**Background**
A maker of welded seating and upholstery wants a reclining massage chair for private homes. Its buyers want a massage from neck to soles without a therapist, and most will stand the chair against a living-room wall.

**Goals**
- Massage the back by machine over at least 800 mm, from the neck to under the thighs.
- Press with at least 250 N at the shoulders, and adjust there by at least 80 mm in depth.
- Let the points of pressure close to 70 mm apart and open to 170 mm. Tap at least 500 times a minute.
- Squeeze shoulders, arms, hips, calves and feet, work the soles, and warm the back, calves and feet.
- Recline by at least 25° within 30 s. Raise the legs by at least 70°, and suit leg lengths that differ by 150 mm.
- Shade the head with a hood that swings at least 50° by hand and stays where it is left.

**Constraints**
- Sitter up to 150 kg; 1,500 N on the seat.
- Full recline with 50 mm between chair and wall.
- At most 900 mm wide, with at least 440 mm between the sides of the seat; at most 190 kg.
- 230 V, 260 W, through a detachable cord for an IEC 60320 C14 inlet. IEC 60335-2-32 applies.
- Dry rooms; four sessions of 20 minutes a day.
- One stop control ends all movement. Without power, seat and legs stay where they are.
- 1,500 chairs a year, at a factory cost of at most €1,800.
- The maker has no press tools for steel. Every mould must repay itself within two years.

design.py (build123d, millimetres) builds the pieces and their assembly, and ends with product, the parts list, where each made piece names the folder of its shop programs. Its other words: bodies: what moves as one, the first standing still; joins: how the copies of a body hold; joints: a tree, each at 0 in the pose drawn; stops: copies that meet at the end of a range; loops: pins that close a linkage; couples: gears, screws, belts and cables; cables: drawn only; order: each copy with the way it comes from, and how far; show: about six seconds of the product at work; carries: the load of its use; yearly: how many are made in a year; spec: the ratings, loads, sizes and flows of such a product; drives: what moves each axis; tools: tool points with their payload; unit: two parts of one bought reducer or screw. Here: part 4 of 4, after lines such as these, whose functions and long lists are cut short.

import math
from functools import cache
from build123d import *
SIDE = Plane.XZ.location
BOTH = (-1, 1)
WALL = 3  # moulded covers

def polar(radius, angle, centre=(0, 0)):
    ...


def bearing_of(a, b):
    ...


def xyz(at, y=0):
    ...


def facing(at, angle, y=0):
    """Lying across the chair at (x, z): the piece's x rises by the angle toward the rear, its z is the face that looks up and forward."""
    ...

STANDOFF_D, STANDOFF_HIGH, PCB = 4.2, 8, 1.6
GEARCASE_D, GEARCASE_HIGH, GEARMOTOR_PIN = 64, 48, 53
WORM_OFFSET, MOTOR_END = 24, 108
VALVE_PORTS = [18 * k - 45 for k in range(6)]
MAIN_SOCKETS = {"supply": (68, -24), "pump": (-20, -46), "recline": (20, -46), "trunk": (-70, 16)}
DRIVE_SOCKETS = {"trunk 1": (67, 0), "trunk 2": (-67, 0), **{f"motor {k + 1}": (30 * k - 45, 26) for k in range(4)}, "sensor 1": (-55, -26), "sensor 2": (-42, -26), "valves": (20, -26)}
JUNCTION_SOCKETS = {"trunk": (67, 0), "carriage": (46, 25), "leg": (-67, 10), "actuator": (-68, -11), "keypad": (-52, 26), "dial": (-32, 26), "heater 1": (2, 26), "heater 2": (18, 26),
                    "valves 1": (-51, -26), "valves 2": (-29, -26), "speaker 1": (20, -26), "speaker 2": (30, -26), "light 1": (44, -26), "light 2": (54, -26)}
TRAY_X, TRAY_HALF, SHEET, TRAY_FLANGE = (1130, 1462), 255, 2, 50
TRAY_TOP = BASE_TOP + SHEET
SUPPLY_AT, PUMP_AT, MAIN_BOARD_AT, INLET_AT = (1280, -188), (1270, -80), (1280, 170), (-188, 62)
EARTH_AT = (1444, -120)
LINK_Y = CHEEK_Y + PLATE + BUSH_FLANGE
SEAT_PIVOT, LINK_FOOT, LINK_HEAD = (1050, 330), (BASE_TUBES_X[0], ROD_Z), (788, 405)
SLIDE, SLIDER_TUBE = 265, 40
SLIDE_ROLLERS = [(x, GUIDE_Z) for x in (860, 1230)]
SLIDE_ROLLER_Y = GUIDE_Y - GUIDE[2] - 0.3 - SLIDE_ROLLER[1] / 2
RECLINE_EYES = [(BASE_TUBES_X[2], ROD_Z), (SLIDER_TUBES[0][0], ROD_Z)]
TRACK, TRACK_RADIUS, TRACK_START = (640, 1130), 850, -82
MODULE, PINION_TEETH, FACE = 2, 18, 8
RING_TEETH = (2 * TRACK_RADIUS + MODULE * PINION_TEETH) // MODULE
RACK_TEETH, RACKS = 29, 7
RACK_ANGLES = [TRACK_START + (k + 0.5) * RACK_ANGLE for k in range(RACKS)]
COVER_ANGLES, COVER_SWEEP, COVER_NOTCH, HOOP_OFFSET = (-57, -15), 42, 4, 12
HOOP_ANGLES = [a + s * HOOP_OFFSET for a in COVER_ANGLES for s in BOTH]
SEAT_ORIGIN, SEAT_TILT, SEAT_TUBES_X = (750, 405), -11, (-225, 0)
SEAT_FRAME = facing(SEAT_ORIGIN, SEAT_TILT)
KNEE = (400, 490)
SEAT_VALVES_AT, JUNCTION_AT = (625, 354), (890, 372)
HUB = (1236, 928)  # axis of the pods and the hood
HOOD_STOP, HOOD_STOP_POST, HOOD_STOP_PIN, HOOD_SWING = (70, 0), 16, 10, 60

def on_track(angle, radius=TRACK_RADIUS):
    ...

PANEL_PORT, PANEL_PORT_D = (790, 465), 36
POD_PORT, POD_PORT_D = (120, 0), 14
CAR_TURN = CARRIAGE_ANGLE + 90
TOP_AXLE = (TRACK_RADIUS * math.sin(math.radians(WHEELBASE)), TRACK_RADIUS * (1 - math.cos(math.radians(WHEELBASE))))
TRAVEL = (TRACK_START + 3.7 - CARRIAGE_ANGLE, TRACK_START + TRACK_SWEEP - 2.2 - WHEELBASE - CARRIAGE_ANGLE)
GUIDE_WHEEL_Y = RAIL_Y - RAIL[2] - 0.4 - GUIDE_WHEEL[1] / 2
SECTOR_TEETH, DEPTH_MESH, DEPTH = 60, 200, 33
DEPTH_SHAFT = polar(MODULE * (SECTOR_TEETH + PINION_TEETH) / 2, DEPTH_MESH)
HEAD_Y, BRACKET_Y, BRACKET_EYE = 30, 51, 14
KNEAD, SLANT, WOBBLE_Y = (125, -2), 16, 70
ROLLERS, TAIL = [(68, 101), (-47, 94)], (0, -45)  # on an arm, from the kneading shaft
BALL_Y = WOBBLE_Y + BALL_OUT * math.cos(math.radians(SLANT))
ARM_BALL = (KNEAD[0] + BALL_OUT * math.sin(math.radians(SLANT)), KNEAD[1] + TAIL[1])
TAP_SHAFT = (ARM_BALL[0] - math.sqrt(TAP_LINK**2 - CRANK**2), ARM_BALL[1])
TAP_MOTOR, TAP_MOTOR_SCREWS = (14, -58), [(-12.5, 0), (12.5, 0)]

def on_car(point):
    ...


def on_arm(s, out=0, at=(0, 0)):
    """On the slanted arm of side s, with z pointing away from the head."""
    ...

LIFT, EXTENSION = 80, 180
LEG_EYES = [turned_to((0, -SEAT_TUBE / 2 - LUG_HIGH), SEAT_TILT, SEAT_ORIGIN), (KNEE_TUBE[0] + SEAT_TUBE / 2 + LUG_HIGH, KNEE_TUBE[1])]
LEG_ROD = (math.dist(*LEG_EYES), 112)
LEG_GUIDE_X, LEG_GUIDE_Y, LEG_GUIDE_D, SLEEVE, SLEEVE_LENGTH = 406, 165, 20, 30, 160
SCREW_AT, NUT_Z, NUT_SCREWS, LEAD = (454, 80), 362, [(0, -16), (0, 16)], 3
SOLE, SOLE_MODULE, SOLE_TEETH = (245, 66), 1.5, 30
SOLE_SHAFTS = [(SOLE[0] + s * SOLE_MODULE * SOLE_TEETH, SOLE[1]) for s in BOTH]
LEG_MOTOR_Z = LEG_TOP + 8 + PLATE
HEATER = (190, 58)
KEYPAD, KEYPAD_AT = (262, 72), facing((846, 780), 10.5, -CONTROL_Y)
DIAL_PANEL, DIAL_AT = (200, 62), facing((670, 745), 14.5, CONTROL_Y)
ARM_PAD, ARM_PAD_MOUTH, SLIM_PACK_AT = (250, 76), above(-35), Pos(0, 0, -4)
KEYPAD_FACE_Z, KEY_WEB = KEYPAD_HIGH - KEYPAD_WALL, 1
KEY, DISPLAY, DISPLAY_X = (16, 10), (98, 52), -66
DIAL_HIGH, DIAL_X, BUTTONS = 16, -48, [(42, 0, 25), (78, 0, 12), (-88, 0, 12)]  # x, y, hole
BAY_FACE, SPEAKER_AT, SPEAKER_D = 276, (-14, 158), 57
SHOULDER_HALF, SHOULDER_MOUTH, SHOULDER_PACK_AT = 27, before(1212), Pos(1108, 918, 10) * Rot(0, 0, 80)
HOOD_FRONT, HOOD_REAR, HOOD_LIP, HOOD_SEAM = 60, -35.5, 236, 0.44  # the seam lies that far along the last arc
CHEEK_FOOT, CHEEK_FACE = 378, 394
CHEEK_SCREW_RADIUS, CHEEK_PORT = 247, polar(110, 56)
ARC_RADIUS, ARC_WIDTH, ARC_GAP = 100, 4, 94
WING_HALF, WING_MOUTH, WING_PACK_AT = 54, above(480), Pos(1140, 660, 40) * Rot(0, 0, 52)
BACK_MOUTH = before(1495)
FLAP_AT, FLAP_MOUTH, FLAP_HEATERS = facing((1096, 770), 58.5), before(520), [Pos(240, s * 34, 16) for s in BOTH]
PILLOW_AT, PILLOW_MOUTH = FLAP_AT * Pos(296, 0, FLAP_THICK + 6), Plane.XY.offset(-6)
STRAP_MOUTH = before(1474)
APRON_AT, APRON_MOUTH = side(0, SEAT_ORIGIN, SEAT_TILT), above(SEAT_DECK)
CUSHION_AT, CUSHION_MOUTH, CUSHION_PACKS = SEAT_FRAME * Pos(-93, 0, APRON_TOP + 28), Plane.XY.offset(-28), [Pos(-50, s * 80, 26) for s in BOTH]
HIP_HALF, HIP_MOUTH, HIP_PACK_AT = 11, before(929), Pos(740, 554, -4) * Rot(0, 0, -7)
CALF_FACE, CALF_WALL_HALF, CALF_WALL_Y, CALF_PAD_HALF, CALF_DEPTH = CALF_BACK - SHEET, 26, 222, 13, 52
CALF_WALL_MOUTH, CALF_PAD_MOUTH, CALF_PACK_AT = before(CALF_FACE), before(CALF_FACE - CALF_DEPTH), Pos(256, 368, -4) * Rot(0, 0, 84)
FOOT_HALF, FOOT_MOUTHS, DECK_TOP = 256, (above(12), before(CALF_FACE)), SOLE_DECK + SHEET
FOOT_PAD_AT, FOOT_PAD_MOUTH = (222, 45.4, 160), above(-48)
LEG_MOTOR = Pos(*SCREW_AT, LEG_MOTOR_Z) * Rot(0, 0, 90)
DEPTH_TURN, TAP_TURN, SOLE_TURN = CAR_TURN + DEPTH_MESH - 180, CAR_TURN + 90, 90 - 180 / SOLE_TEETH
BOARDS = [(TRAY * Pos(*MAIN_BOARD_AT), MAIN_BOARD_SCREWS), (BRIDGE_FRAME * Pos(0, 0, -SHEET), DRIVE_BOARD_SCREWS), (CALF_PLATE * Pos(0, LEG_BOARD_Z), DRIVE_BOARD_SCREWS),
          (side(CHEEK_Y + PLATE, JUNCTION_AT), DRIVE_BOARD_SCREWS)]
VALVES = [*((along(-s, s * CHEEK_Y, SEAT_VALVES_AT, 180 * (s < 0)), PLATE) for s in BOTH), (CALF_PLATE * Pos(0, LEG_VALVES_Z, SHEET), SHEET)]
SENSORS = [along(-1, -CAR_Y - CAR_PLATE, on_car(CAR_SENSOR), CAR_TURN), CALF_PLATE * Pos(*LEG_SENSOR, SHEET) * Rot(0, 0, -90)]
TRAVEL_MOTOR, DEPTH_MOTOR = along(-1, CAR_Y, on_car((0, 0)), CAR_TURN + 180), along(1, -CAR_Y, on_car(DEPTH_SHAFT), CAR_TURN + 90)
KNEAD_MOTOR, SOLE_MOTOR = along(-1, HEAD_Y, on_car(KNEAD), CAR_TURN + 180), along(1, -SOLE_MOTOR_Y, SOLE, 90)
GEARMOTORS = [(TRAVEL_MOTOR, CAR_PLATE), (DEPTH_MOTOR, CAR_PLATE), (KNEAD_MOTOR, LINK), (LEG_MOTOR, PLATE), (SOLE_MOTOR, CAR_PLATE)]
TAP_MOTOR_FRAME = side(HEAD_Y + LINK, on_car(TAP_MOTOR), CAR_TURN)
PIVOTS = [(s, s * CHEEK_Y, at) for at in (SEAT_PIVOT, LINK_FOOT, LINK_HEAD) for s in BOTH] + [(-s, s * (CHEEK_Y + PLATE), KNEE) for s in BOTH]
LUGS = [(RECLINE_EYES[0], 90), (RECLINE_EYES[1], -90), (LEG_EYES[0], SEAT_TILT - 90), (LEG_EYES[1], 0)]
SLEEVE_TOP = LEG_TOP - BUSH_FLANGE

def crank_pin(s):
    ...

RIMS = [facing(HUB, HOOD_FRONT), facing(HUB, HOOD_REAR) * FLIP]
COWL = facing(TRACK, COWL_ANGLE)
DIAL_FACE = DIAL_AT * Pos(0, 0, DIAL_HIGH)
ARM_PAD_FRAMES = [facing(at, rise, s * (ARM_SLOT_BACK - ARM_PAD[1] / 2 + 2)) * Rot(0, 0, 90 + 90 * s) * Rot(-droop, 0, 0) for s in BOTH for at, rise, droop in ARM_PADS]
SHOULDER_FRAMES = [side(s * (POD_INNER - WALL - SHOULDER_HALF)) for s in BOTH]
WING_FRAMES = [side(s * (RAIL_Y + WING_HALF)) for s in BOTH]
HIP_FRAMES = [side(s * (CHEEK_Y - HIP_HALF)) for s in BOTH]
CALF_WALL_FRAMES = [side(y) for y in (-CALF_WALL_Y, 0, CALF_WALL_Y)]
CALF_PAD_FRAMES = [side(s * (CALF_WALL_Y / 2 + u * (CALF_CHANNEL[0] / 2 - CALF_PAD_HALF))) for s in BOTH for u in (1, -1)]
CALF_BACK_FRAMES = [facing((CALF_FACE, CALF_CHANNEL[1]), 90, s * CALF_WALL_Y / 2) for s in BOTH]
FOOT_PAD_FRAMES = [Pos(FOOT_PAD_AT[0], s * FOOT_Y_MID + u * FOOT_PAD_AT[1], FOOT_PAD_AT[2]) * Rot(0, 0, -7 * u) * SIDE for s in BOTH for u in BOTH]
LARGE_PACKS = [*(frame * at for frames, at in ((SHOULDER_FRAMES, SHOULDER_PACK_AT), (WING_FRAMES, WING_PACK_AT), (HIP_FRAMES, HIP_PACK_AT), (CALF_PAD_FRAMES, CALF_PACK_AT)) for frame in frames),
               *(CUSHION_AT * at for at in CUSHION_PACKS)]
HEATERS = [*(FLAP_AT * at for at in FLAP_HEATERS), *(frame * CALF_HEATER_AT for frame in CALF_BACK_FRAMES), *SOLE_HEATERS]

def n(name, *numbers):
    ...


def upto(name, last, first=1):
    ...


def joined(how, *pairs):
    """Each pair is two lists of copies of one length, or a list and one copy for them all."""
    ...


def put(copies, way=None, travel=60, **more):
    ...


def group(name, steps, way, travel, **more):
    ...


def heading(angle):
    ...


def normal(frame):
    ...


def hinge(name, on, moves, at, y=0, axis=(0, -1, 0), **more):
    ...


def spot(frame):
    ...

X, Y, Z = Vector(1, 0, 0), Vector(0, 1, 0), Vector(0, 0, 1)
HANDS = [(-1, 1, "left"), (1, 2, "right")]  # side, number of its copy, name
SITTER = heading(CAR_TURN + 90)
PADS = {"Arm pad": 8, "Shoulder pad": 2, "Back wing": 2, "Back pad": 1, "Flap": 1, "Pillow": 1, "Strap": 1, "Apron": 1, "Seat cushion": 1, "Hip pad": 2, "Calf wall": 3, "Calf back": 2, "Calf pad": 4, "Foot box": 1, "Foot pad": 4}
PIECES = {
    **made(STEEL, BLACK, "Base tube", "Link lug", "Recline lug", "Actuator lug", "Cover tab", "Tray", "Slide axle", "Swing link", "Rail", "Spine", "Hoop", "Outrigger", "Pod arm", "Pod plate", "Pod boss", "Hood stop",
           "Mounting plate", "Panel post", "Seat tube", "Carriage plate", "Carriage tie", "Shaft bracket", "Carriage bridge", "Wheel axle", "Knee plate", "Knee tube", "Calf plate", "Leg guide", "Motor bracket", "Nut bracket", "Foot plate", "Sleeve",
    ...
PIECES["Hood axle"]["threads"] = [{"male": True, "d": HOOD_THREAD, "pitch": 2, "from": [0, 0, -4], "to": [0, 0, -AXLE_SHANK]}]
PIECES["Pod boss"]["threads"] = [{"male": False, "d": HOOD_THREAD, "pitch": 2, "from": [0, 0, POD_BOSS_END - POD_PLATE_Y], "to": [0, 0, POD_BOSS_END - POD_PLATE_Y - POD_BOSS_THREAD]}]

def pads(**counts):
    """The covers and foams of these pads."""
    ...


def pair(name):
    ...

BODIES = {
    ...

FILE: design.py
    "seat": [*(c for name in ("Rail", "Spine", "Pod arm", "Pod plate", "Pod boss", "Mounting plate", "Seat tube", "Valve bank") for c in upto(name, 2)), *upto("Hoop", 4), *upto("Outrigger", 4), *upto("Panel post", 6),
             *n("Actuator lug", 1, 2), "Seat board-1", *upto("Seat board screw", 4), *upto("Rack", 14), *upto("Rack screw", 28), *upto("Track gate", 4), *upto("Valve screw", 8),
             *n("Pivot pin", 1, 2, 5, 6, 7, 8), *n("Pivot clip", 1, 2, 5, 6, 7, 8), "Clevis pin-3", "Clevis clip-3", "Junction board-1", *upto("Standoff", 16, 13), *upto("Board screw", 16, 13),
             *(c for name in ("Side frame", "Side shell", "Lens", "Strip", "Armrest cover", "Armrest foam", "Pod liner", "Grille") for c in pair(name)), *upto("Shell screw", 22), *upto("Panel bolt", 6),
             "Keypad tray-1", "Keypad board-1", *upto("Keypad screw", 4), "Keypad face-1", "Key mat-1", "Display-1", "Dial panel-1", "Stop button-1", *upto("Posture button", 2), "Encoder-1", "Encoder nut-1",
             *(c for name in ("Speaker", "Pod shell", "Hood stop", "Hood stop screw", "Hood axle", "Back cover", "Heater") for c in upto(name, 2)), *upto("Pod screw", 6), *upto("Friction washer", 4), *upto("Back cover screw", 8), "Head cowl-1", "Scent cup-1",
             *(c for name in ("Track magnet", "Seat grommet", "Panel grommet", "Pod grommet") for c in upto(name, 2)), *upto("Panel nut", 6), *upto("Webbing", 4), *upto("Webbing screw", 4),
             *pads(arm_pad=8, shoulder_pad=2, back_wing=2, back_pad=1, flap=1, pillow=1, strap=1, apron=1, seat_cushion=1, hip_pad=2), *n("Large air pack", 1, 2, 3, 4, 5, 6, 11, 12), *upto("Slim air pack", 8)],
    "carriage": [*upto("Carriage plate", 2), "Carriage tie-1", *upto("Shaft bracket", 2), "Carriage bridge-1", *upto("Wheel axle", 2), *upto("Bush", 4), *upto("Bush", 10, 7), "Travel gearmotor-1", "Depth gearmotor-1", *upto("Motor screw", 6),
                 "Drive board-1", *upto("Standoff", 8, 5), *upto("Board screw", 8, 5), "Sensor-1", "Track sensor screw-1"],
    **{f"guide wheel {k}": n("Guide wheel", k) for k in (1, 2, 3, 4)},
    "travel shaft": ["Travel shaft-1", "Travel hub-1", *n("Pinion", 1, 2), *upto("Collar", 2), *upto("Travel pin", 5)],
    "depth shaft": ["Depth shaft-1", "Depth hub-1", *n("Pinion", 3, 4), *upto("Depth pin", 3), *n("Shaft clip", 1, 2)],
    "head": [*upto("Head plate", 2), *upto("Head spacer", 3), *upto("Head screw", 6), *n("Bush", 5, 6), *upto("Shaft bearing", 4), "Kneading gearmotor-1", *upto("Motor screw", 9, 7), "Tapping motor-1", *upto("Tapping motor screw", 2), "Belt-1"],
    "kneading shaft": ["Kneading shaft-1", "Kneading hub-1", *upto("Kneading pin", 3), *n("Shaft bearing ring", 1, 2), *upto("Wobble boss", 2), *upto("Arm bearing ring", 2), *upto("Arm circlip", 2)],
    "tapping shaft": ["Tapping shaft-1", "Tapping pulley-1", "Tapping pin-1", *n("Shaft bearing ring", 3, 4), *n("Link ball", 1, 2), *n("Link screw", 1, 2)],
    "tapping rotor": ["Tapping rotor-1", "Motor pulley-1", "Pulley screw-1"],
    **{f"{hand} arm": [f"Arm-{k}", f"Arm hub-{k}", f"Arm bearing-{k}", *upto("Arm screw", 3 * k, 3 * k - 2), *n("Roller axle", 2 * k - 1, 2 * k), *n("Roller nut", 2 * k - 1, 2 * k), f"Link ball-{k + 2}", f"Link screw-{k + 2}", f"Link nut-{k}"]
       for s, k, hand in HANDS},
    **{f"{hand} tapping link": n("Tapping link", k) for s, k, hand in HANDS},
    **{f"massage roller {k}": n("Massage roller", k) for k in (1, 2, 3, 4)},
    "leg actuator": ["Leg actuator-1"],
    "leg rod": ["Leg rod-1"],
    "calf": [*upto("Knee plate", 2), "Knee tube-1", "Calf plate-1", *upto("Leg guide", 2), *upto("Leg stop", 2), "Motor bracket-1", *n("Actuator lug", 3, 4), *n("Pivot bush", 7, 8), "Clevis pin-4", "Clevis clip-4", "Extension gearmotor-1",
             *upto("Motor screw", 12, 10), "Drive board-2", *upto("Standoff", 12, 9), *upto("Board screw", 12, 9), "Valve bank-3", *upto("Valve screw", 12, 9), "Sensor-2", "Leg sensor screw-1", *upto("Calf grommet", 2),
             *pads(calf_wall=3, calf_back=2, calf_pad=4), *upto("Large air pack", 10, 7), *n("Heater", 3, 4)],
    "lead screw": ["Lead screw-1", "Extension hub-1", "Lead screw pin-1"],
    "foot": ["Foot plate-1", *upto("Sleeve", 2), *upto("Sleeve bush", 4), "Nut bracket-1", "Lead nut-1", *upto("Nut screw", 2), *upto("Sole plate", 3), "Sole floor-1", "Sole deck-1", *upto("Bush", 14, 11), "Sole gearmotor-1",
             *upto("Motor screw", 15, 13), "Leg magnet-1", *upto("Pinch edge", 2), *pads(foot_box=1, foot_pad=4), *pair("Piping"), *upto("Heel ball", 2), *upto("Slim air pack", 12, 9), *n("Heater", 5, 6)],
    "sole drive": ["Sole drive shaft-1", "Sole hub-1", "Sole gear-3", *n("Sole pin", 7, 8)],
    **{f"sole shaft {k}": [f"Sole shaft-{k}", f"Sole gear-{k}", *n("Sole roller", 2 * k - 1, 2 * k), *upto("Sole pin", 3 * k, 3 * k - 2), *n("Shaft clip", 2 * k + 1, 2 * k + 2)] for k in (1, 2)},
    "hood": ["Hood crown-1", *(c for name in ("Rim plate", "Hood rim", "Hub cap", "Light arc", "LED ring") for c in upto(name, 2)), *upto("Rim screw", 8), "Therapy light-1", *pair("Cheek"), *upto("Cheek screw", 6), *upto("Cap grommet", 6)],
    "dial": ["Encoder shaft-1", "Knob-1"],
}

JOINS = [
    *joined("weld",  # MIG, in jigs
            (n("Base tube", 1, 2, 3), n("Base guide", 1)), (n("Base tube", 1, 2, 3), n("Base guide", 2)), (upto("Link lug", 2), n("Base tube", 1)), (n("Recline lug", 1, 2), n("Base tube", 3)),
            (upto("Cover tab", 8), n("Base guide", 1, 1, 2, 2)), (n("Base tube", 2, 3), n("Tray")),
            (n("Slider tube", 1, 2, 1, 2), n("Slider plate", 1, 1, 2, 2)), (upto("Slide axle", 4), n("Slider plate", 1, 1, 2, 2)), (n("Recline lug", 3, 4), n("Slider tube")),
            (upto("Rail", 2), upto("Spine", 2)), (upto("Hoop", 4), n("Spine", 1)), (upto("Hoop", 4), n("Spine", 2)), (upto("Outrigger", 4), n("Spine", 1, 1, 2, 2)), (upto("Outrigger", 4), n("Mounting plate", 1, 1, 2, 2)),
            (upto("Pod arm", 2), upto("Spine", 2)), (upto("Pod arm", 2), upto("Pod plate", 2)), (upto("Pod boss", 2) + upto("Hood stop", 2), upto("Pod plate", 2)), (upto("Panel post", 6), n("Mounting plate", 1, 1, 1, 2, 2, 2)),
            (n("Seat tube", 1, 2, 1, 2), n("Mounting plate", 1, 1, 2, 2)), (n("Actuator lug", 1, 2), n("Seat tube", 2)),
            (upto("Panel nut", 6), 3 * n("Side frame left") + 3 * n("Side frame right")),
            (upto("Carriage plate", 2) + upto("Shaft bracket", 2), n("Carriage tie")), (upto("Carriage plate", 2), n("Carriage bridge")), (upto("Wheel axle", 2), upto("Carriage plate", 2)),
            ([*upto("Knee plate", 2), "Calf plate-1", *upto("Leg guide", 2), "Motor bracket-1", *n("Actuator lug", 3, 4)], n("Knee tube")),
            ([*upto("Sleeve", 2), "Nut bracket-1", *upto("Sole plate", 3)], n("Foot plate")), (upto("Sole plate", 3), n("Sole floor")), (upto("Sole plate", 3), n("Sole deck"))),
    *joined("press",
            (upto("Pivot bush", 8), [*upto("Slider plate", 2), *n("Swing link", 1, 2, 1, 2), *upto("Knee plate", 2)]),
            (upto("Bush", 14), [*n("Carriage plate", 1, 2, 1, 2), *upto("Head plate", 2), *n("Shaft bracket", 1, 2, 1, 2), *n("Sole plate", 1, 2, 1, 2)]),
            (upto("Standoff", 16), 4 * n("Tray") + 4 * n("Carriage bridge") + 4 * n("Calf plate") + 4 * n("Mounting plate", 2)), (upto("Leg stop", 2), upto("Leg guide", 2)),
            (upto("Arm bearing", 2), upto("Arm hub", 2)), (upto("Arm bearing ring", 2), upto("Wobble boss", 2)),
            (upto("Travel pin", 5), n("Travel shaft")), (upto("Depth pin", 3), n("Depth shaft")), (upto("Kneading pin", 3), n("Kneading shaft")), (n("Tapping pin"), n("Tapping shaft")), (n("Lead screw pin"), n("Lead screw")),
            (upto("Sole pin", 8), n("Sole shaft", 1, 1, 1, 2, 2, 2) + 2 * n("Sole drive shaft"))),
    *joined("press", (upto("Cap grommet", 6), n("Hub cap", 1, 1, 1, 2, 2, 2)), (n("Knob"), n("Encoder shaft"))),
    *joined("glue",  # retaining compound: plain shafts and plates have no shoulders, and a press would take up these thin bearings' play
            (upto("Shaft bearing", 4), upto("Head plate", 2)), (upto("Shaft bearing ring", 4), 2 * n("Kneading shaft") + 2 * n("Tapping shaft"))),
    *joined("glue", (upto("Hood axle", 2), upto("Pod boss", 2))),  # thread lock
    *joined("crimp", (upto("Sleeve bush", 4), n("Sleeve", 1, 1, 2, 2))),  # the tube's ends are dimpled into the bushes; the dimples are left out
    *joined("snap", (upto("Calf grommet", 2), n("Calf plate")), (upto("Seat grommet", 2), upto("Mounting plate", 2)), (upto("Panel grommet", 2), pair("Side frame")), (upto("Pod grommet", 2), upto("Pod plate", 2)),
            (upto("Cap grommet", 6), 3 * n("Cheek left") + 3 * n("Cheek right"))),
    *joined("glue", (upto("Track magnet", 2), n("Rack", 2, 7)), (["Leg magnet-1", "Pinch edge-2"], n("Foot plate")), (n("Pinch edge"), n("Sole floor"))),
    *joined("snap", (upto("Arm circlip", 2), upto("Wobble boss", 2)), (n("Mains inlet"), n("Tray")), (["Stop button-1", *upto("Posture button", 2)], n("Dial panel"))),
    *joined("rests", (n("Scent cup"), n("Head cowl"))),
    *joined("glue",
            (upto("Track gate", 4), n("Rail", 1, 1, 2, 2)), (pair("Accent"), pair("Skirt")), (pair("Strip"), pair("Side shell")), (["Keypad tray-1", "Key mat-1", "Display-1"], n("Keypad face")), (pair("Grille"), pair("Pod liner")), (upto("Speaker", 2), pair("Pod liner")),
            (upto("Rim plate", 2), n("Hood crown")), (n("Therapy light"), n("Rim plate")), (upto("Light arc", 2), upto("Hub cap", 2)), (upto("LED ring", 2), pair("Cheek")), (n("Head cowl"), n("Back cover", 2)),
            (pair("Armrest cover"), pair("Armrest foam")), *((upto(f"{name} cover", count), upto(f"{name} foam", count)) for name, count in PADS.items()),
            (pair("Armrest cover"), pair("Side frame")), (["Keypad tray-1", "Dial panel-1"], pair("Armrest cover")), (upto("Shoulder pad cover", 2), pair("Pod liner")), (upto("Back wing cover", 2), upto("Rail", 2)),
            (n("Apron foam"), n("Seat board")), (upto("Hip pad cover", 2), upto("Mounting plate", 2)), (upto("Calf wall foam", 3) + upto("Calf back foam", 2), n("Calf plate")),
            (["Foot box foam-1", *upto("Heel ball", 2), *n("Heater", 5, 6)], n("Sole deck")), (upto("Heater", 4), 2 * n("Flap foam") + upto("Calf back foam", 2)),
            (upto("Large air pack", 12), [*upto("Shoulder pad foam", 2), *upto("Back wing foam", 2), *upto("Hip pad foam", 2), *upto("Calf pad foam", 4), *n("Seat cushion foam", 1, 1)]),
            (upto("Slim air pack", 12), upto("Arm pad foam", 8) + upto("Foot pad foam", 4))),
    *joined("sew",
            (upto("Arm pad cover", 8), 4 * n("Armrest cover left") + 4 * n("Armrest cover right")), ([*upto("Back wing cover", 2), "Flap cover-1", "Strap cover-1"], n("Back pad cover")), (n("Pillow cover"), n("Flap cover")),
            (n("Seat cushion cover"), n("Apron cover")), (upto("Webbing", 4), n("Back pad cover")), (upto("Calf pad cover", 4), n("Calf wall cover", 1, 2, 3, 2)), (upto("Foot pad cover", 4) + pair("Piping"), n("Foot box cover"))),
]


def pivot(k):
    way = Y * PIVOTS[k - 1][0]
    return [put(n("Pivot pin", k), -way, 25), put(n("Pivot clip", k), -Z, 25)]


def clevis(k):
    return [put(n("Clevis pin", k), -Y, 40), put(n("Clevis clip", k), heading(LUGS[k - 1][1]), 25)]


def board(k, name):
    way = normal(BOARDS[k][0])
    return [put(upto("Standoff", 4 * k + 4, 4 * k + 1), -way, 12), put([name], way, 30), put(upto("Board screw", 4 * k + 4, 4 * k + 1), way, 40)]


def motor(k, name, way=None):
    up = normal(GEARMOTORS[k][0])
    return [put([f"{name} gearmotor-1", f"{name} hub-1"], way or up, 130), put(upto("Motor screw", 3 * k + 3, 3 * k + 1), -up, 20)]


def valves(k):
    way = normal(VALVES[k - 1][0])
    return [put(n("Valve bank", k), way, 40), put(upto("Valve screw", 4 * k, 4 * k - 3), -way, 15)]


def sensor(k):
    return [put(n("Sensor", k), normal(SENSORS[k - 1]), 20), put(n(("Track sensor screw", "Leg sensor screw")[k - 1]), normal(SENSORS[k - 1]), 12)]


def arm_steps(s, k):
    out = normal(on_arm(s))
    return [put(n("Arm hub", k)), put([f"Arm bearing-{k}", f"Arm bearing ring-{k}"], out, 20), put(n("Wobble boss", k), -out, 30), put(n("Arm circlip", k), out, 10), put(n("Arm", k), out, 20), put(upto("Arm screw", 3 * k, 3 * k - 2), out, 20),
            put(n("Massage roller", 2 * k - 1, 2 * k), -out, 30), put(n("Roller axle", 2 * k - 1, 2 * k), -out, 40), put(n("Roller nut", 2 * k - 1, 2 * k), out, 15)]


def head_plate_steps(s, k):
    return [put(n("Head plate", k)), put(n("Bush", 4 + k), s * Y, 12), *(put([f"Shaft bearing-{b}", f"Shaft bearing ring-{b}"], s * Y, 12) for b in (k, k + 2))]


def upholster(name, k, frame, mouth, inserts, way, travel):
    """The foam gets its air cells or heaters, the cover is drawn over it, and the pad goes to its place."""
    steps = [put(n(f"{name} foam", k)), *[put(inserts, normal(frame), 70)] * bool(inserts), put(n(f"{name} cover", k), normal(frame * mouth.location), 900)]
    return group(f"{name.lower()} {k}", steps, way, travel)


def side_panel_steps(s, k, hand):
    keys, dial = normal(KEYPAD_AT), normal(DIAL_AT)
    keypad = [put(n("Keypad tray")), put(n("Keypad board"), keys, 20), put(upto("Keypad screw", 4), keys, 20), *group("keypad face", [put(n("Keypad face")), put(["Key mat-1", "Display-1"], -keys, 10)], keys, 20)]
    panel = [put(n("Dial panel")), put(["Stop button-1", *upto("Posture button", 2)], dial, 20), put(["Encoder-1", "Encoder shaft-1"], -dial, 40), put(n("Encoder nut"), dial, 25), put(n("Knob"), dial, 25)]
    return [put(n(f"Side frame {hand}")), put(upto("Panel nut", 3 * k, 3 * k - 2), s * Y, 10), put(n("Panel grommet", k), -s * Y, 12), put(n(f"Side shell {hand}"), s * Y), put(n(f"Lens {hand}"), s * Y), put(upto("Shell screw", 11 * k, 11 * k - 10), -s * Y, 30), put(n(f"Strip {hand}"), s * Y),
            *group(f"{hand} armrest", [put(n(f"Armrest foam {hand}")), put(n(f"Armrest cover {hand}"), Z, 900)], -s * Y, 150),
            *(step for j in range(4 * k - 3, 4 * k + 1) for step in upholster("Arm pad", j, ARM_PAD_FRAMES[j - 1], ARM_PAD_MOUTH, n("Slim air pack", j), -s * Y, 100)),
            *(group("keypad", keypad, keys, 40) if s < 0 else group("dial panel", panel, dial, 40))]


def pod_steps(s, k, hand):
    liner = [put(n(f"Pod liner {hand}")), put(n("Speaker", k), s * Y, 40), put(n(f"Grille {hand}"), -s * Y, 10)]
    return [*group(f"{hand} pod liner", liner, s * Y, 120), put(n("Pod shell", k), s * Y, 80), put(upto("Pod screw", 3 * k, 3 * k - 2), -s * Y, 25), put(n("Friction washer", 2 * k - 1), s * Y, 20)]


HOOD_STEPS = [
    put(n("Hood crown")), *(put([f"Cheek {hand}-1"], s * Y, 30) for s, k, hand in HANDS), *(put(upto("Cheek screw", 3 * k, 3 * k - 2), -s * Y, 20) for s, k, _ in HANDS),
    *(step for k, way in enumerate(map(normal, RIMS), 1) for step in group(f"rim {k}", [
        put(n("Hood rim", k)), put(n("Rim plate", k), -way, 20), put(upto("Rim screw", 4 * k, 4 * k - 3) + n("Therapy light") * (k == 1), -way, 20)], way, 60))]
HEAD_STEPS = [
    *head_plate_steps(1, 2), *motor(2, "Kneading"), put(["Tapping motor-1", "Tapping rotor-1"], Y, 40), put(upto("Tapping motor screw", 2), -Y, 20), put(n("Motor pulley"), -Y, 25), put(n("Pulley screw"), heading(CAR_TURN), 8),
    put(upto("Head spacer", 3), -Y), put(upto("Head screw", 6, 4), Y, 25), put(n("Tapping shaft"), -Y, 80), put(n("Tapping pulley"), -Y, 120), put(n("Tapping pin"), -SITTER, 40), put(n("Belt"), in_place="wound"),
    put(n("Kneading shaft"), -Y, 130), put(n("Kneading pin", 2), SITTER, 50), *group("left head plate", head_plate_steps(-1, 1), -Y, 70), put(upto("Head screw", 3), -Y, 25),
    *(step for s, k, hand in HANDS for step in (
        *group(f"{hand} arm", arm_steps(s, k), s * Y, 70), put(n("Kneading pin", 2 * k - 1), SITTER, 50), put([f"Tapping link-{k}", *n("Link ball", k, k + 2)], s * Y, 40),
        put(n("Link screw", k), s * Y, 40), put(n("Link screw", k + 2), normal(on_arm(s)), 40), put(n("Link nut", k), -normal(on_arm(s)), 10)))]
CARRIAGE_STEPS = [
    put(n("Carriage plate", 2)), put(["Carriage tie-1", "Carriage bridge-1"], -Y), put(upto("Shaft bracket", 2), -Y, 200), put(n("Wheel axle", 2), -Y), *group("left carriage plate", [put(n("Carriage plate", 1)), put(n("Wheel axle", 1), Y)], -Y, 40),
    *(put(n("Bush", k, 2 + k, 6 + k, 8 + k), s * Y, 12) for s, k, _ in HANDS), *board(1, "Drive board-1"), *sensor(1),
    put(["Depth gearmotor-1", "Depth hub-1"], path=[[0, 4, 0], list(SITTER * 130)]), put(upto("Motor screw", 6, 4), -Y, 20), *group("head", HEAD_STEPS, None, 0, path=[list(heading(CAR_TURN) * 23 + SITTER * 31), list(SITTER * 170)]),
    put(["Travel gearmotor-1", "Travel hub-1"], path=[[0, -4, 0], list(SITTER * 130)]), put(upto("Motor screw", 3), Y, 20),
    put(upto("Collar", 2), SITTER, 80), put(n("Travel shaft"), -Y, 360), *(put(n("Pinion", k), s * Y, 50) for s, k, _ in HANDS), put(upto("Travel pin", 5), SITTER, 50),
    put(n("Pinion", 3, 4), -heading(DEPTH_TURN), 70), put(n("Depth shaft"), Y, 290), put(upto("Depth pin", 3), -heading(DEPTH_TURN), 50), put(n("Shaft clip", 1, 2), -heading(CAR_TURN), 25),
    *(put(n("Guide wheel", k, k + 2), s * Y, 25) for s, k, _ in HANDS)]
SEAT_STEPS = [
    put(upto("Spine", 2)), put(upto("Rail", 2), heading(140)), *(put(n("Hoop", k + 1), heading(a), 90) for k, a in enumerate(HOOP_ANGLES)),
    *(put([*n("Outrigger", 2 * k - 1, 2 * k), f"Pod arm-{k}"], s * Y) for s, k, _ in HANDS), put(n("Mounting plate", 2), Y), put(upto("Seat tube", 2), Z, 150), put(n("Actuator lug", 1, 2), -Z, 40), put(n("Mounting plate", 1), -Y),
    *(step for s, k, _ in HANDS for step in (put([f"Pod plate-{k}", *upto("Panel post", 3 * k, 3 * k - 2)], s * Y), put([f"Pod boss-{k}", f"Hood stop-{k}"], s * Y, 20),
                                             put(n("Seat grommet", k), s * Y, 12), put(n("Pod grommet", k), -s * Y, 16))),
    *valves(1), *valves(2), *board(3, "Junction board-1"), put(n("Track gate", 1), Y, 30), put(n("Track gate", 3), -Y, 30),
    *(put(n("Rack", RACKS * (k - 1) + j), -s * Y, 30) for s, k, _ in HANDS for j in range(1, 6)),
    *group("carriage", CARRIAGE_STEPS, Z, 100, turn={"at": xyz(TRACK), "axis": [0, -1, 0], "angle": 40}),
    *(put(n("Rack", RACKS * (k - 1) + j), path=[list(heading(RACK_ANGLES[j - 1]) * 8), list(-s * Y * 6), list(heading(RACK_ANGLES[j - 1]) * 24), list(heading(RACK_ANGLES[j - 1] + 90 * (j - 6)) * 300)]) for s, k, _ in HANDS for j in (6, 7)),
    *(put(upto("Rack screw", 14 * k, 14 * k - 13), s * Y, 130) for s, k, _ in HANDS), put(n("Track gate", 2, 4), Z, 30), put(upto("Track magnet", 2), Y, 8),
    *(put(n("Back cover", k + 1), heading(a), 150) for k, a in enumerate(COVER_ANGLES)), *(put(n("Back cover screw", 2 * k + 1, 2 * k + 2), heading(a), 20) for k, a in enumerate(HOOP_ANGLES)),
    put(n("Head cowl"), normal(COWL)), put(n("Scent cup"), normal(COWL))]
FOOT_STEPS = [
    put(n("Foot plate")), put([*upto("Sleeve", 2), *upto("Sole plate", 3)], -X), put(n("Nut bracket"), X), put(n("Sole floor"), -Z), put(n("Sole deck"), Z),
    put(n("Sleeve bush", 1, 3), Z, 30), put(n("Sleeve bush", 2, 4), -Z, 30), *(put(n("Bush", 10 + k, 12 + k), s * Y, 12) for s, k, _ in HANDS), *motor(4, "Sole", Z),
    put(n("Sole gear", 3), Z, 80), put(n("Sole drive shaft"), Y, 100), put(n("Sole pin", 7, 8), Z, 50), put(n("Sole gear", 1, 2), path=[[0, 24, 0], [0, 0, 80]]), put(upto("Sole roller", 4), Z, 80), put(upto("Sole shaft", 2), Y, 450),
    put(upto("Sole pin", 6), heading(SOLE_TURN), 50), put(upto("Shaft clip", 6, 3), -Z, 25),
    put(n("Leg magnet"), -X, 10), put(n("Pinch edge", 1), -Z, 10), put(n("Pinch edge", 2), X, 10),
    put([*upto("Heel ball", 2), *n("Heater", 5, 6)], Z), *upholster("Foot box", 1, SIDE, FOOT_MOUTHS[0], [], Z, 420),
    *(step for k in (1, 2, 3, 4) for step in upholster("Foot pad", k, FOOT_PAD_FRAMES[k - 1], FOOT_PAD_MOUTH, n("Slim air pack", 8 + k), Z, 150)), put(pair("Piping"), Z, 20)]
LEG_STEPS = [
    put(n("Knee tube")), *(put(n("Knee plate", k), s * Y, 20) for s, k, _ in HANDS), put(n("Calf plate"), -X), put(upto("Leg guide", 2), -Z), put(["Motor bracket-1", *n("Actuator lug", 3, 4)], X),
    *(put(n("Pivot bush", 6 + k), s * Y, 12) for s, k, _ in HANDS), *board(2, "Drive board-2"), *valves(3), *sensor(2), put(upto("Calf grommet", 2), -X, 12), *motor(3, "Extension"),
    *group("foot box", FOOT_STEPS, -Z, 400), *(put(n("Leg stop", k), -s * Y, 35) for s, k, _ in HANDS), put(["Lead screw-1", "Lead nut-1"], -Z, 330), put(upto("Nut screw", 2), -Z, 20), put(n("Lead screw pin"), X, 50),
    *(step for k in (1, 2, 3) for step in upholster("Calf wall", k, CALF_WALL_FRAMES[k - 1], CALF_WALL_MOUTH, [], -X, 300)),
    *(step for k in (1, 2) for step in upholster("Calf back", k, CALF_BACK_FRAMES[k - 1], Plane.XY, n("Heater", 2 + k), -X, 300)),
    *(step for k in (1, 2, 3, 4) for step in upholster("Calf pad", k, CALF_PAD_FRAMES[k - 1], CALF_PAD_MOUTH, n("Large air pack", 6 + k), -X, 300))]
ORDER = [
    put(upto("Base tube", 3)), put(upto("Base guide", 2), Z), put(n("Tray"), Z), put([*upto("Link lug", 2), *n("Recline lug", 1, 2), *upto("Cover tab", 8)], Z),
    put(upto("Foot", 4), -Z, 20), put(upto("Foot screw", 8), -Z, 20), *board(0, "Main board-1"), put(["Power supply-1", "Air pump-1", "Earth screw-1"], Z), put([*upto("Tray screw", 8), "Earth nut-1"], -Z, 15), put(n("Mains inlet"), X, 40),
    put(["Recline actuator-1", "Recline rod-1"], Z, 80), *clevis(1),
    *group("sliding frame", [put(upto("Slider tube", 2)), put(n("Recline lug", 3, 4), -Z), *(step for s, k, _ in HANDS for step in (
        put(n("Slider plate", k), s * Y), put([*n("Slide axle", 2 * k - 1, 2 * k), f"Pivot bush-{k}"], -s * Y), put(n("Slide roller", 2 * k - 1, 2 * k), s * Y, 30)))], -X, 850), *clevis(2),
    put(n("Rear cover"), Z, 200), put(upto("Cover screw", 8, 5), Z, 80),
    *(step for s, k, hand in HANDS for step in (put(n(f"Skirt {hand}"), s * Y), put(n("Cover screw", 2 * k - 1, 2 * k), s * Y, 30), put(n(f"Accent {hand}"), s * Y, 20))),
    *group("seat frame", SEAT_STEPS, Z, 300), *pivot(1), *pivot(2),
    *(step for s, k, hand in HANDS for step in group(f"{hand} swing link", [put(n("Swing link", k)), put(n("Pivot bush", 2 + k, 4 + k), -s * Y, 12)], None, 0, path=[[0, 4 * s, 0], list(heading(bearing_of(LINK_FOOT, LINK_HEAD)) * 160), [0, 150 * s, 0]])), *pivot(3), *pivot(4), *pivot(5), *pivot(6),
    put(["Leg actuator-1", "Leg rod-1"], -X, 350), *clevis(3), *group("leg unit", LEG_STEPS, -X, 200), *pivot(7), *pivot(8), *clevis(4),
    *(step for s, k, hand in HANDS for step in (*pod_steps(s, k, hand), *group(f"{hand} side panel", side_panel_steps(s, k, hand), s * Y, 150), put(upto("Panel bolt", 3 * k, 3 * k - 2), path=[[0, -130 * s, 0], [0, 0, 900]]))),
    put(upto("Webbing", 4), in_place="threaded"), put(upto("Webbing screw", 4), heading(SEAT_TILT), 20),
    put(n("Seat board"), normal(SEAT_FRAME), 500), put(upto("Seat board screw", 4), normal(SEAT_FRAME), 500),
    *upholster("Apron", 1, APRON_AT, APRON_MOUTH, [], Z, 500),
    *(step for s, k, _ in HANDS for name, frames, mouth, pack in (("Back wing", WING_FRAMES, WING_MOUTH, 2 + k), ("Hip pad", HIP_FRAMES, HIP_MOUTH, 4 + k), ("Shoulder pad", SHOULDER_FRAMES, SHOULDER_MOUTH, k))
      for step in upholster(name, k, frames[k - 1], mouth, n("Large air pack", pack), heading(130), 600)),
    *upholster("Back pad", 1, SIDE, BACK_MOUTH, [], heading(130), 600), *upholster("Seat cushion", 1, CUSHION_AT, CUSHION_MOUTH, n("Large air pack", 11, 12), heading(115), 500),
    *upholster("Flap", 1, FLAP_AT, FLAP_MOUTH, upto("Heater", 2), normal(FLAP_AT), 400), *upholster("Pillow", 1, PILLOW_AT, PILLOW_MOUTH, [], normal(FLAP_AT), 400), *upholster("Strap", 1, SIDE, STRAP_MOUTH, [], Z, 100),
    *group("hood", HOOD_STEPS, heading(25), 600),
    *(step for s, k, hand in HANDS for step in (put([f"Friction washer-{2 * k}", f"LED ring-{k}", *upto("Cap grommet", 3 * k, 3 * k - 2)], s * Y, 30), put([f"Hood axle-{k}", f"Hood stop screw-{k}"], s * Y, 50),
                                                *group(f"{hand} hub cap", [put(n("Hub cap", k)), put(n("Light arc", k), -s * Y, 20)], s * Y, 20))),
]


def parked(moving):
    """Each range of the carriage is stated with the other three axes parked; in use all four run together."""
    return {axis: 0 for axis in ("travel", "depth", "kneading", "tapping") if axis != moving}


JOINTS = [
    {"name": "forward slide", "type": "slide", "on": "base", "moves": "slider", "at": xyz(RECLINE_EYES[1]), "axis": [-1, 0, 0], "range": [0, SLIDE]},
    hinge("recline", "slider", "seat", SEAT_PIVOT, axis=Y),
    *(hinge(f"{hand} swing link", "base", f"{hand} swing link", LINK_FOOT, s * LINK_Y) for s, k, hand in HANDS),
    *(hinge(f"slide roller {2 * k - 1 + j}", "slider", f"slide roller {2 * k - 1 + j}", at, s * SLIDE_ROLLER_Y) for s, k, _ in HANDS for j, at in enumerate(SLIDE_ROLLERS)),
    hinge("leg lift", "seat", "calf", KNEE, axis=Y, range=[0, LIFT]),
    hinge("leg actuator swing", "seat", "leg actuator", LEG_EYES[0]),
    {"name": "leg actuator stroke", "type": "slide", "on": "leg actuator", "moves": "leg rod", "at": xyz(LEG_EYES[1]), "axis": list(heading(bearing_of(*LEG_EYES))), "range": [0, LEG_ROD[1]]},
    {"name": "leg extension", "type": "slide", "on": "calf", "moves": "foot", "at": [LEG_GUIDE_X, 0, SLEEVE_TOP], "axis": [0, 0, -1], "range": [0, EXTENSION], "after": {"leg lift": LIFT}},
    {"name": "lead screw", "type": "hinge", "on": "calf", "moves": "lead screw", "at": [*SCREW_AT, LEG_MOTOR_Z], "axis": [0, 0, 1]},
    hinge("sole rollers", "foot", "sole drive", SOLE),
    *(hinge(f"sole shaft {k + 1}", "foot", f"sole shaft {k + 1}", at) for k, at in enumerate(SOLE_SHAFTS)),
    hinge("travel", "seat", "carriage", TRACK, range=[round(a, 1) for a in TRAVEL], after=parked("travel")),
    hinge("travel shaft", "carriage", "travel shaft", on_car((0, 0))),
    *(hinge(f"guide wheel {2 * j + k}", on, f"guide wheel {2 * j + k}", on_car(at), s * GUIDE_WHEEL_Y) for j, (on, at) in enumerate((("travel shaft", (0, 0)), ("carriage", TOP_AXLE))) for s, k, _ in HANDS),
    hinge("depth", "carriage", "head", on_car((0, 0)), range=[0, DEPTH], after=parked("depth")),
    hinge("depth shaft", "carriage", "depth shaft", on_car(DEPTH_SHAFT)),
    hinge("kneading", "head", "kneading shaft", on_car(KNEAD), after=parked("kneading")),
    hinge("tapping", "head", "tapping shaft", on_car(TAP_SHAFT), after=parked("tapping")),
    hinge("tapping rotor", "head", "tapping rotor", on_car(TAP_MOTOR), HEAD_Y),
    *(hinge(f"{hand} arm", "kneading shaft", f"{hand} arm", *spot(on_arm(s)), normal(on_arm(s))) for s, k, hand in HANDS),
    *({"name": f"{hand} tapping link", "type": "ball", "on": f"{hand} arm", "moves": f"{hand} tapping link", "at": xyz(on_car(ARM_BALL), s * BALL_Y), "axis": [0, s, 0], "range": [-45, 45]} for s, k, hand in HANDS),
    *(hinge(f"massage roller {2 * k - 1 + j}", f"{hand} arm", f"massage roller {2 * k - 1 + j}", *spot(on_arm(s, 0, at)), normal(on_arm(s))) for s, k, hand in HANDS for j, at in enumerate(ROLLERS)),
    hinge("hood", "seat", "hood", HUB, range=[0, HOOD_SWING], holds_by=["Friction washer-2", "Cheek left-1"]),
    hinge("dial", "seat", "dial", *spot(DIAL_FACE * Pos(DIAL_X, 0)), normal(DIAL_FACE)),
]


def cable(d, *stops, finish="black rubber"):
    """stops: points, and before them the name of the body that carries them."""
    body, places = None, []
    for stop in stops:
        body, places = (stop, places) if isinstance(stop, str) else (body, places + [(body, Vector(stop))])
    spots = [p for _, p in places]
    ways = [sum(((q - p).normalized() for p, q in ((a, b), (b, c)) if p != q), Vector()).normalized() for a, b, c in zip(spots[:1] + spots, spots, spots[1:] + spots[-1:])]
    return {"d": d, "finish": finish, "through": [[body, [round(v, 1) for v in p], [round(v, 3) for v in way]] for (body, p), way in zip(places, ways)]}


def hose(*stops):
    return cable(6, *stops, finish="grey rubber")


def car(u, v, y):
    return xyz(on_car((u, v)), y)


def duct(radius, y, *angles):
    return [xyz(on_track(a, radius), y) for a in angles]


def plug(k, socket):
    """The first two points of a cable that leaves board k."""
    at = (MAIN_SOCKETS, DRIVE_SOCKETS, DRIVE_SOCKETS, JUNCTION_SOCKETS)[k][socket]
    return [(BOARDS[k][0] * Pos(*at, STANDOFF_HIGH + PCB + z)).position for z in (0, 16)]


def lead(frame, at, way):
    """The last two points of a cable that ends at a unit."""
    return [(frame * Pos(Vector(at) + Vector(way) * out)).position for out in (12, 0)]


def motor_lead(frame):
    return lead(frame, (MOTOR_END, -WORM_OFFSET, GEARCASE_HIGH / 2), (1, 0, 0))


def wire(frame, *points):
    """A thin lead inside a control panel."""
    return cable(2, "seat", *((frame * Pos(*p)).position for p in points))


def port(k, number):
    return lead(VALVES[k][0], (VALVE_PORTS[number], 27, 16), (0, 1, 0))[::-1]


def at_valves(x, y, z=0):
    return SEAT_VALVES_AT[0] + x, y, SEAT_VALVES_AT[1] + z


HALF_TURN = range(0, 181, 45)


def knee_loop(y):
    """Hangs under the seat's front and pays out as the legs lift."""
    return [(522, y, 378), *(xyz(polar(24, -a, (496, 335)), y) for a in HALF_TURN), "calf", *(xyz(polar(24, a, (448, 394)), y) for a in HALF_TURN)]


def foot_loop(x, down, up, top):
    """Hangs between the calf plate and the foot plate and pays out as the foot box extends; the foot plate holds it at the top, where it turns down again."""
    r = (up - down) / 2
    turn = [(r - math.copysign(1, r) * u, v) for u, v in (polar(abs(r), a) for a in HALF_TURN)]
    return ["foot", *((x, down + u, 140 - v) for u, v in turn), *((x, up + u, top - abs(r) + v) for u, v in turn)]


def hub(s, y, x=0, z=0):
    return HUB[0] + x, s * y, HUB[1] + z

# Mains: 230 V through the inlet's switch and T3.15 A fuse to the supply; its earth goes to a stud of its own on the tray, on bare metal, and on to the supply's case.
#   All else is 24 V or less. The ring lugs, their toothed washer and the inlet's insulating boot are left out
# 24 V 10 A from the supply to the main board, which fuses it. Each board makes its own 5 V for logic, counters and sensors.
# The drive rail, 24 V, leaves the main board through a relay whose coil runs through the stop button: the button cuts every motor, valve and heater, and the air cells vent.
# The trunk carries both rails, the stop loop and the RS-485 bus. The worms lock themselves, so there are no brakes. The massage pauses while the seat tips, to stay under 10 A.
# Main board: recline actuator (two 10 A relays, 7 A, counter input), air pump (MOSFET, 1 A).
# Junction board under the seat: leg actuator (H-bridge, 3.6 A, counter input), two valve banks (12 x 0.1 A), back heaters (0.7 A, thermistor), hood lights (0.3 A),
#   both speakers (2 x 3 W), keypad, dial and stop button, and the bus to both drive boards.
# Drive board on the carriage: travel, depth, kneading and tapping motors (4 H-bridges, 3.6 A; counters and code discs), and the Hall switch that finds a magnet at each end of the track.
# The two drive boards are alike, so some sockets stay empty.
# Drive board in the leg unit: extension and sole motors, calf and foot heaters (one bridge and one thermistor input each), valve bank (6 x 0.1 A), Hall switch at the drawn-in end, two pinch edges.
# Motors have 10 A plugs. Tees in hoses and the plugs' housings on the cables are left out
CABLES = [
    *(cable(2.5, "base", (TRAY_X[1] - 24, INLET_AT[0] + y, INLET_AT[1]), (1400, INLET_AT[0] + y, 64), (1380, INLET_AT[0] + y, 53), finish=colour) for y, colour in ((-10, "brown plastic"), (0, "blue plastic"))),
    cable(2.5, "base", (TRAY_X[1] - 24, INLET_AT[0] + 12, INLET_AT[1]), (1424, -160, 60), (1432, -130, 48), (*EARTH_AT, TRAY_TOP + 2), finish="green plastic"),
    cable(2.5, "base", (*EARTH_AT, TRAY_TOP + 2), (1420, -126, 50), (1398, -160, 64), (1380, INLET_AT[0] + 12, 53), finish="green plastic"),
    cable(6, "base", *plug(0, "supply"), (1362, 110, 82), (1366, 0, 102), (1368, -110, 92), (1378, -146, 74), (1380, -152, 53)),
    cable(4, "base", *plug(0, "pump"), (1262, 100, 84), (1290, 30, 104), (1340, -30, 104), (1352, -70, 80), (PUMP_AT[0] + 64, PUMP_AT[1], TRAY_TOP + 36)),
    cable(5, "base", *plug(0, "recline"), (1316, 112, 78), (1344, 100, 70), (1350, 84, 67), (1350, 67, 67)),
    cable(8, "base", *plug(0, "trunk"), (1196, 200, 84), (1160, 210, 76), (1110, 215, 36), (1040, 215, 10), (950, 215, 10), (905, 215, 45), "slider", (950, 215, 84), (1070, 218, 84), (1106, 224, 90), (1118, 234, 124), (1100, 248, 200),
          "seat", (1050, 250, 280), (1005, 246, 335), (975, 222, 366), *plug(3, "trunk")[::-1]),
    cable(5, "seat", *plug(3, "actuator"), (815, 215, 362), (770, 150, 366), "leg actuator", (700, 100, 367), (691, 84, 368), (691, 67, 368)),
    *(cable(5, "seat", *plug(3, f"valves {k + 1}"), *way, *lead(VALVES[k][0], (60 * (2 * k - 1), 0, 5), (2 * k - 1, 0, 0))) for k, way in enumerate((
        [(835, 215, 352), (800, 150, 384), (790, 0, 398), (790, -190, 370), (760, -240, 356), at_valves(100, -258)], [(850, 222, 340), (810, 228, 336), (760, 248, 348), at_valves(100, 258)]))),
    cable(7, "seat", *plug(3, "carriage"), (950, 215, 402), (1010, 160, 430), *duct(795, 150, -52, -44, -36), "carriage", car(150, 82, 150), car(215, 72, 128), car(228, 30, 80), *plug(1, "trunk 1")[::-1]),
    cable(4, "carriage", *plug(1, "motor 4"), car(186, -6, 80), car(172, -2, 112), car(140, 12, 119), car(60, 36, 119), car(0, 52, 116), car(-60, 58, 110), car(-112, 56, 103), car(-130, 38, 103), *motor_lead(TRAVEL_MOTOR)),
    cable(4, "carriage", *plug(1, "motor 1"), car(186, -6, -80), car(172, -2, -110), car(140, 16, -117), car(60, 46, -117), car(-20, 76, -116), car(-66, 108, -108), car(-88, 108, -103), *motor_lead(DEPTH_MOTOR)),
    cable(4, "carriage", *plug(1, "motor 2"), car(190, 0, -60), car(180, 4, -110), car(140, 24, -120), car(60, 38, -122), car(14, 42, -112), car(-6, 50, -84), "head", car(-14, 56, -46), car(-14, 44, -12), car(-10, 28, 4), *motor_lead(KNEAD_MOTOR)),
    cable(4, "carriage", *plug(1, "motor 3"), car(186, 0, 50), car(176, -10, 104), car(140, -24, 119), car(56, -54, 119), "head", *lead(TAP_MOTOR_FRAME, (0, 0, -60), (0, 0, -1))),
    cable(2.5, "carriage", *plug(1, "sensor 1"), car(240, 30, -90), car(228, 60, -124), car(214, 52, -137), car(196, -10, -135), *lead(SENSORS[0], (19, 0, 3.5), (1, 0, 0))),
    cable(7, "seat", *plug(3, "leg"), (812, 210, 378), (760, 150, 372), (660, 110, 385), (600, 0, 430), (566, -56, 416), (540, -78, 406), *knee_loop(-80), (423, -73, 368), *plug(2, "trunk 2")[::-1]),
    cable(4, "calf", *plug(2, "motor 2"), (440, -20, 374), (490, 10, 376), (508, 120, 398), (496, 205, 422), *motor_lead(LEG_MOTOR)),
    cable(4, "calf", *plug(2, "motor 4"), (414, 70, 368), (410, 92, 330), (406, 96, 270), *foot_loop(406, 96, 66, 232), (406, 30, 150), (402, -11, 100), (380, -11, 68), (335, -11, 66), (312, -11, 82), (290, -11, 93), (266, -11, 90)),
    cable(2.5, "calf", *plug(2, "sensor 1"), (412, -80, 310), (398, -98, 272), (391, -112, 258), *lead(SENSORS[1], (19, 0, 3.5), (1, 0, 0))),
    cable(2.5, "calf", *plug(2, "sensor 2"), (414, -72, 312), (415, -74, 275), (408, -82, 220), *foot_loop(406, -84, -60, 232), (410, -36, 170), (420, -50, 140), (431, -76, 122), (433, -110, 90), (428, -130, 59)),
    cable(2.5, "foot", (428, 130, 45), (425, 130, 37), (412, 130, 36), (399, 130, 19), (387, 130, 17)),
    cable(5, "calf", *plug(2, "valves"), (414, 45, 318), (412, 80, 296), (398, 86, 278), *lead(VALVES[2][0], (60, 0, 5), (1, 0, 0))),
    *(cable(2.5, "calf", *plug(2, "motor 1"), (411, 14 * s - 45, 366), (408, 70 * s, 346), (402, 104 * s, 334), (380, 110 * s, 334), (CALF_FACE - CALF_DEPTH + 6, 110 * s, 334)) for s in BOTH),
    *(cable(2.5, "calf", *plug(2, "motor 3"), (413, 15 + 10 * s, 362), (413, 76 * s, 328), (412, 126 * s, 312), (414, 138 * s, 270), *foot_loop(414, 138 * s, 114 * s, 232), (414, 90 * s, 125), (408, 104 * s, 106), (394, 138 * s, 102), (372, 184 * s, 93), (340, 198 * s, 92), (250, 198 * s, 92), (162, 196 * s, 85)) for s in BOTH),
    *(cable(2.5, "seat", *plug(3, f"heater {1 + (s > 0)}"), (925, 210, 410), (1010, 130 + 6 * s, 470), (1120, 60 * s, 640), (1200, 34 * s, 800), (HEATERS[s > 0] * Pos(-HEATER[0] / 2, 0)).position) for s in BOTH),
    *(cable(5, "seat", *plug(3, "keypad" if s < 0 else "dial"), (870, 215, 412), *[(850, 100, 420), (830, -150, 425)] * (s < 0), (800, 235 * s, 448), (PANEL_PORT[0], 300 * s, PANEL_PORT[1] - 10), (PANEL_PORT[0], 352 * s, PANEL_PORT[1] - 12),
            (792, 378 * s, 480), (end[0], 372 * s, 580), (end[0], 350 * s, end[2] - 40), end) for s, end in ((-1, list((KEYPAD_AT * Pos(DISPLAY_X + 30, 0, 6)).position)), (1, list((DIAL_FACE * Pos(DIAL_X, 0, -9)).position)))),
    wire(KEYPAD_AT, (DISPLAY_X + 30, 0, 6), (-26, 10, 6.5), (-16, 13, 7.6), (-10, 13, 9), (-4, 13, 9)),
    wire(KEYPAD_AT, (-4, -13, 9), (-10, -13, 9), (-18, -13, 6), (-30, -13, 5.5), (-38, -13, KEYPAD_FACE_Z - 4)),
    *(wire(DIAL_FACE, (DIAL_X, s, -9), (DIAL_X + math.copysign(10, x), 3 * s * k, -13.5), (x - math.copysign(10, x), 3 * s * k, -13.5), (x, y + 3 * s, -10)) for k, (x, y, _) in enumerate(BUTTONS, 1) for s in BOTH),
    *(cable(4, "seat", *plug(3, f"{('speaker', 'light')[k]} {1 + (s > 0)}"), (930, 215, 362), *[(980, 100, 400), (1000, -150, 400)] * (s < 0), (1040, 205 * s, 385), *duct(916, (200 + 8 * k) * s, -57, -50, -40, -30, -20), *way)
      for s in BOTH for k, way in enumerate((
        [*duct(880, 204 * s, -16), *duct(860, 232 * s, -14.5), hub(s, 280, 200), hub(s, 282, POD_PORT[0] + 16), hub(s, 294, *POD_PORT), hub(s, 308, *POD_PORT), hub(s, 326, 80, 70), hub(s, 318, SPEAKER_AT[0], SPEAKER_AT[1] - 10), hub(s, BAY_FACE + WALL + 22, *SPEAKER_AT)],
        [*duct(880, 212 * s, -17), *duct(860, 238 * s, -15.5), hub(s, 282, 180, -16), hub(s, 279, 22), hub(s, 289, 2), hub(s, 304), hub(s, 326), hub(s, 354), hub(s, 380), "hood", hub(s, 397, -20), hub(s, CHEEK_FACE + 3, -70), hub(s, CHEEK_FACE + 2, 4 - ARC_RADIUS)]))),
    cable(2.5, "hood", hub(1, CHEEK_FACE + 4, *polar(ARC_RADIUS, 54)), hub(1, CHEEK_FACE - 1.5, *CHEEK_PORT), hub(1, 385, *polar(124, 56)), hub(1, 382, *polar(226, 56)),
          *((facing(HUB, HOOD_FRONT - 2) * Pos(r, y)).position for r, y in ((242, 366), (300, 356), (360, 326), (412, 276), (454, 200))), (RIMS[0] * Pos(468, 90, -3)).position),
    hose("base", (PUMP_AT[0] - 80, PUMP_AT[1], TRAY_TOP + 36), (1160, -90, 68), (1110, -170, 36), (1040, -215, 10), (950, -215, 10), (905, -215, 45), "slider", (950, -215, 84), (1070, -218, 84), (1106, -224, 90), (1118, -234, 124), (1100, -248, 200),
         "seat", (1030, -250, 275), (900, -250, 325), (790, -250, 334), at_valves(95, -250, -8), at_valves(55, -251)),
    hose("seat", at_valves(-52, -251), (548, -240, 350), (542, -206, 342), (600, -130, 330), (600, 130, 330), (542, 206, 342), (548, 240, 350), at_valves(-52, 251)),
    hose("seat", at_valves(-52, -251, 6), (550, -230, 374), (556, -160, 402), (540, -112, 404), *knee_loop(-100), (420, -100, 368), (408, -96, 340), (406, -92, 300), (402, -76, 274), (402, -52, 272)),
    *(hose("seat", *port(k, number), *way, pack.position) for s, k in ((-1, 0), (1, 1)) for number, way, pack in (
        (0, [(672, 257 * s, 445), (668, 225 * s, 490)], LARGE_PACKS[10 + k]), (1, [(690, 252 * s, 420)], LARGE_PACKS[4 + k]), (2, [(680, 244 * s, 404), (735, 244 * s, 372), (790, 240 * s, 380), (900, 232 * s, 445)], LARGE_PACKS[2 + k]),
        (3, [(684, 238 * s, 402), (740, 238 * s, 368), (960, 226 * s, 440), (1090, 262 * s, 700)], LARGE_PACKS[k]),
        *((4 + j, [(698, (252 + 7 * j) * s, 404), (745, (252 + 7 * j) * s, 372), (780 + 8 * j, 254 * s, 392), (785 + 10 * j, 250 * s, 446), (PANEL_PORT[0] + 14 * j - 7, 268 * s, PANEL_PORT[1] + 4), (790, 320 * s, 520)], ARM_PAD_FRAMES[4 * k + j]) for j in (0, 1)))),
    *(hose("calf", *port(2, 3 * k + j), (404, (80 + 8 * j) * s, 308), (396, 110 * s, 324 + 3 * j), (376, 110 * s, 326), (358, (110 * s + pack.Y) / 2, 334), (336, pack.Y, 348), pack)
      for s, k in ((-1, 0), (1, 1)) for j in (0, 1) for pack in [LARGE_PACKS[6 + 2 * k + j].position]),
    *(hose("calf", *port(2, 3 * k + 2), (414, 90 * s, 300), (400, 72 * s, 244), (397, 64 * s, 205), *foot_loop(397, 64 * s, 104 * s, 228), (384, 146 * s, 176), (356, 146 * s, 164), FOOT_PAD_FRAMES[3 * k].position) for s, k in ((-1, 0), (1, 1))),
    # Each lower arm pad feeds the one above it, and each outer foot pad the inner one, through the foam.
    *(hose("seat", low.position, (low.position.X, 340 * s, low.position.Z + 4), (low.position.X, 366 * s, (low.position.Z + high.position.Z) / 2), (high.position.X, 340 * s, high.position.Z), high.position)
      for s, k in ((-1, 0), (1, 4)) for low, high in zip(ARM_PAD_FRAMES[k:k + 2], ARM_PAD_FRAMES[k + 2:])),
    *(hose("foot", FOOT_PAD_FRAMES[3 * k].position, (222, 196 * s, 160), (130, 202 * s, 150), (72, 160 * s, 130), (72, 76 * s, 130), (130, 36 * s, 150), (170, 40 * s, 156), (192, 64 * s, 160), FOOT_PAD_FRAMES[1 + k].position) for s, k in ((-1, 0), (1, 1))),
]


def pose(seconds, slide, lift, hood, extension=0, travel=0, depth=1, kneading=0, tapping=0):
    move = {"forward slide": slide, "leg lift": lift, "hood": hood, "leg extension": extension, "travel": travel, "depth": depth, "kneading": kneading, "tapping": tapping, "sole rollers": kneading / 2}
    return {"move": move, "seconds": seconds}


product = {
    "name": "Robotic massage chair",
    "yearly": 1500,
    "pieces": PIECES,
    "bodies": BODIES,
    "joins": JOINS,
    "joints": JOINTS,
    "loops": [*({"between": [f"{hand} swing link", "seat"], "at": xyz(LINK_HEAD, s * LINK_Y), "axis": [0, 1, 0]} for s, k, hand in HANDS),
              {"between": ["leg rod", "calf"], "at": xyz(LEG_EYES[1]), "axis": [0, 1, 0]},
              *({"between": [f"{hand} tapping link", "tapping shaft"], "type": "ball", "at": xyz(crank_pin(s), s * BALL_Y), "axis": [0, 1, 0]} for s, k, hand in HANDS)],
    "couples": [{"follows": "travel shaft", "drive": "travel", "ratio": -RING_TEETH / PINION_TEETH, "between": ["Pinion-1", "Rack-6"]},
                {"follows": "depth shaft", "drive": "depth", "ratio": -SECTOR_TEETH / PINION_TEETH, "between": ["Pinion-3", "Head plate-1"]},
                {"follows": "tapping rotor", "drive": "tapping", "between": ["Motor pulley-1", "Tapping pulley-1"], "belt": "Belt-1"},
                {"follows": "lead screw", "drive": "leg extension", "ratio": 360 / LEAD, "between": ["Lead screw-1", "Lead nut-1"], "unit": True},
                *({"follows": f"sole shaft {k}", "drive": "sole rollers", "ratio": -1, "between": [f"Sole gear-{k}", "Sole gear-3"]} for k in (1, 2))],
    "stops": [*({"joint": "forward slide", "at": at, "between": ["Recline rod-1", "Recline actuator-1"]} for at in (0, SLIDE)),
              {"joint": "leg extension", "at": 0, "between": ["Sleeve bush-1", "Knee tube-1"]}, {"joint": "leg extension", "at": EXTENSION, "between": ["Sleeve bush-2", "Leg stop-1"]},
              *({"joint": "hood", "at": at, "between": ["Cheek left-1", "Hood stop screw-1"]} for at in (0, HOOD_SWING))],
    # With a sitter of 150 kg the recline asks 3200 N at most and the leg lift 138 N m. Peaks are what the drivers' current limits let through.
    "drives": [{"joint": "forward slide", "by": ["Recline actuator-1", "Recline rod-1"], "rated": 6000, "peak": 7500, "speed": 10},
               {"joint": "leg lift", "by": ["Leg actuator-1", "Leg rod-1"], "rated": 174, "peak": 220, "speed": 5},
               {"joint": "leg extension", "by": ["Extension gearmotor-1", "Extension hub-1"], "rated": 600, "peak": 720, "speed": 15},
               {"joint": "sole rollers", "by": ["Sole gearmotor-1", "Sole hub-1"], "rated": 3, "peak": 6, "speed": 270},
               {"joint": "travel", "by": ["Travel gearmotor-1", "Travel hub-1"], "rated": 440, "peak": 520, "speed": 3},
               {"joint": "depth", "by": ["Depth gearmotor-1", "Depth hub-1"], "rated": 66, "peak": 80, "speed": 6},
               {"joint": "kneading", "by": ["Kneading gearmotor-1", "Kneading hub-1"], "rated": 8, "peak": 9.5, "speed": 240},
               {"joint": "tapping", "by": ["Tapping motor-1", "Tapping rotor-1"], "rated": 0.83, "peak": 0.95, "speed": 3600}],
    "tools": [{"on": "Massage roller-1", "at": list(on_arm(-1, 0, ROLLERS[0]).position), "payload_kg": 15}],
    "cables": CABLES,
    "order": ORDER,
    "show": [pose(2, 260, 70, 55), {"light": True, "seconds": 0.3}, pose(1.5, 260, 70, 55, 150, -35, 4, 360, 720), pose(1.5, 260, 70, 55, 150, 0, 8, 720, 1440), pose(1.5, 10, 30, 0, 0, 0, 1, 720, 1440)],
    "carries": [{"on": ["Seat board-1"], "newtons": 1500}],
    "spec": {"size": [None, 800, 1370], "grams": 168000, "volts": 230, "watts": 260},
}
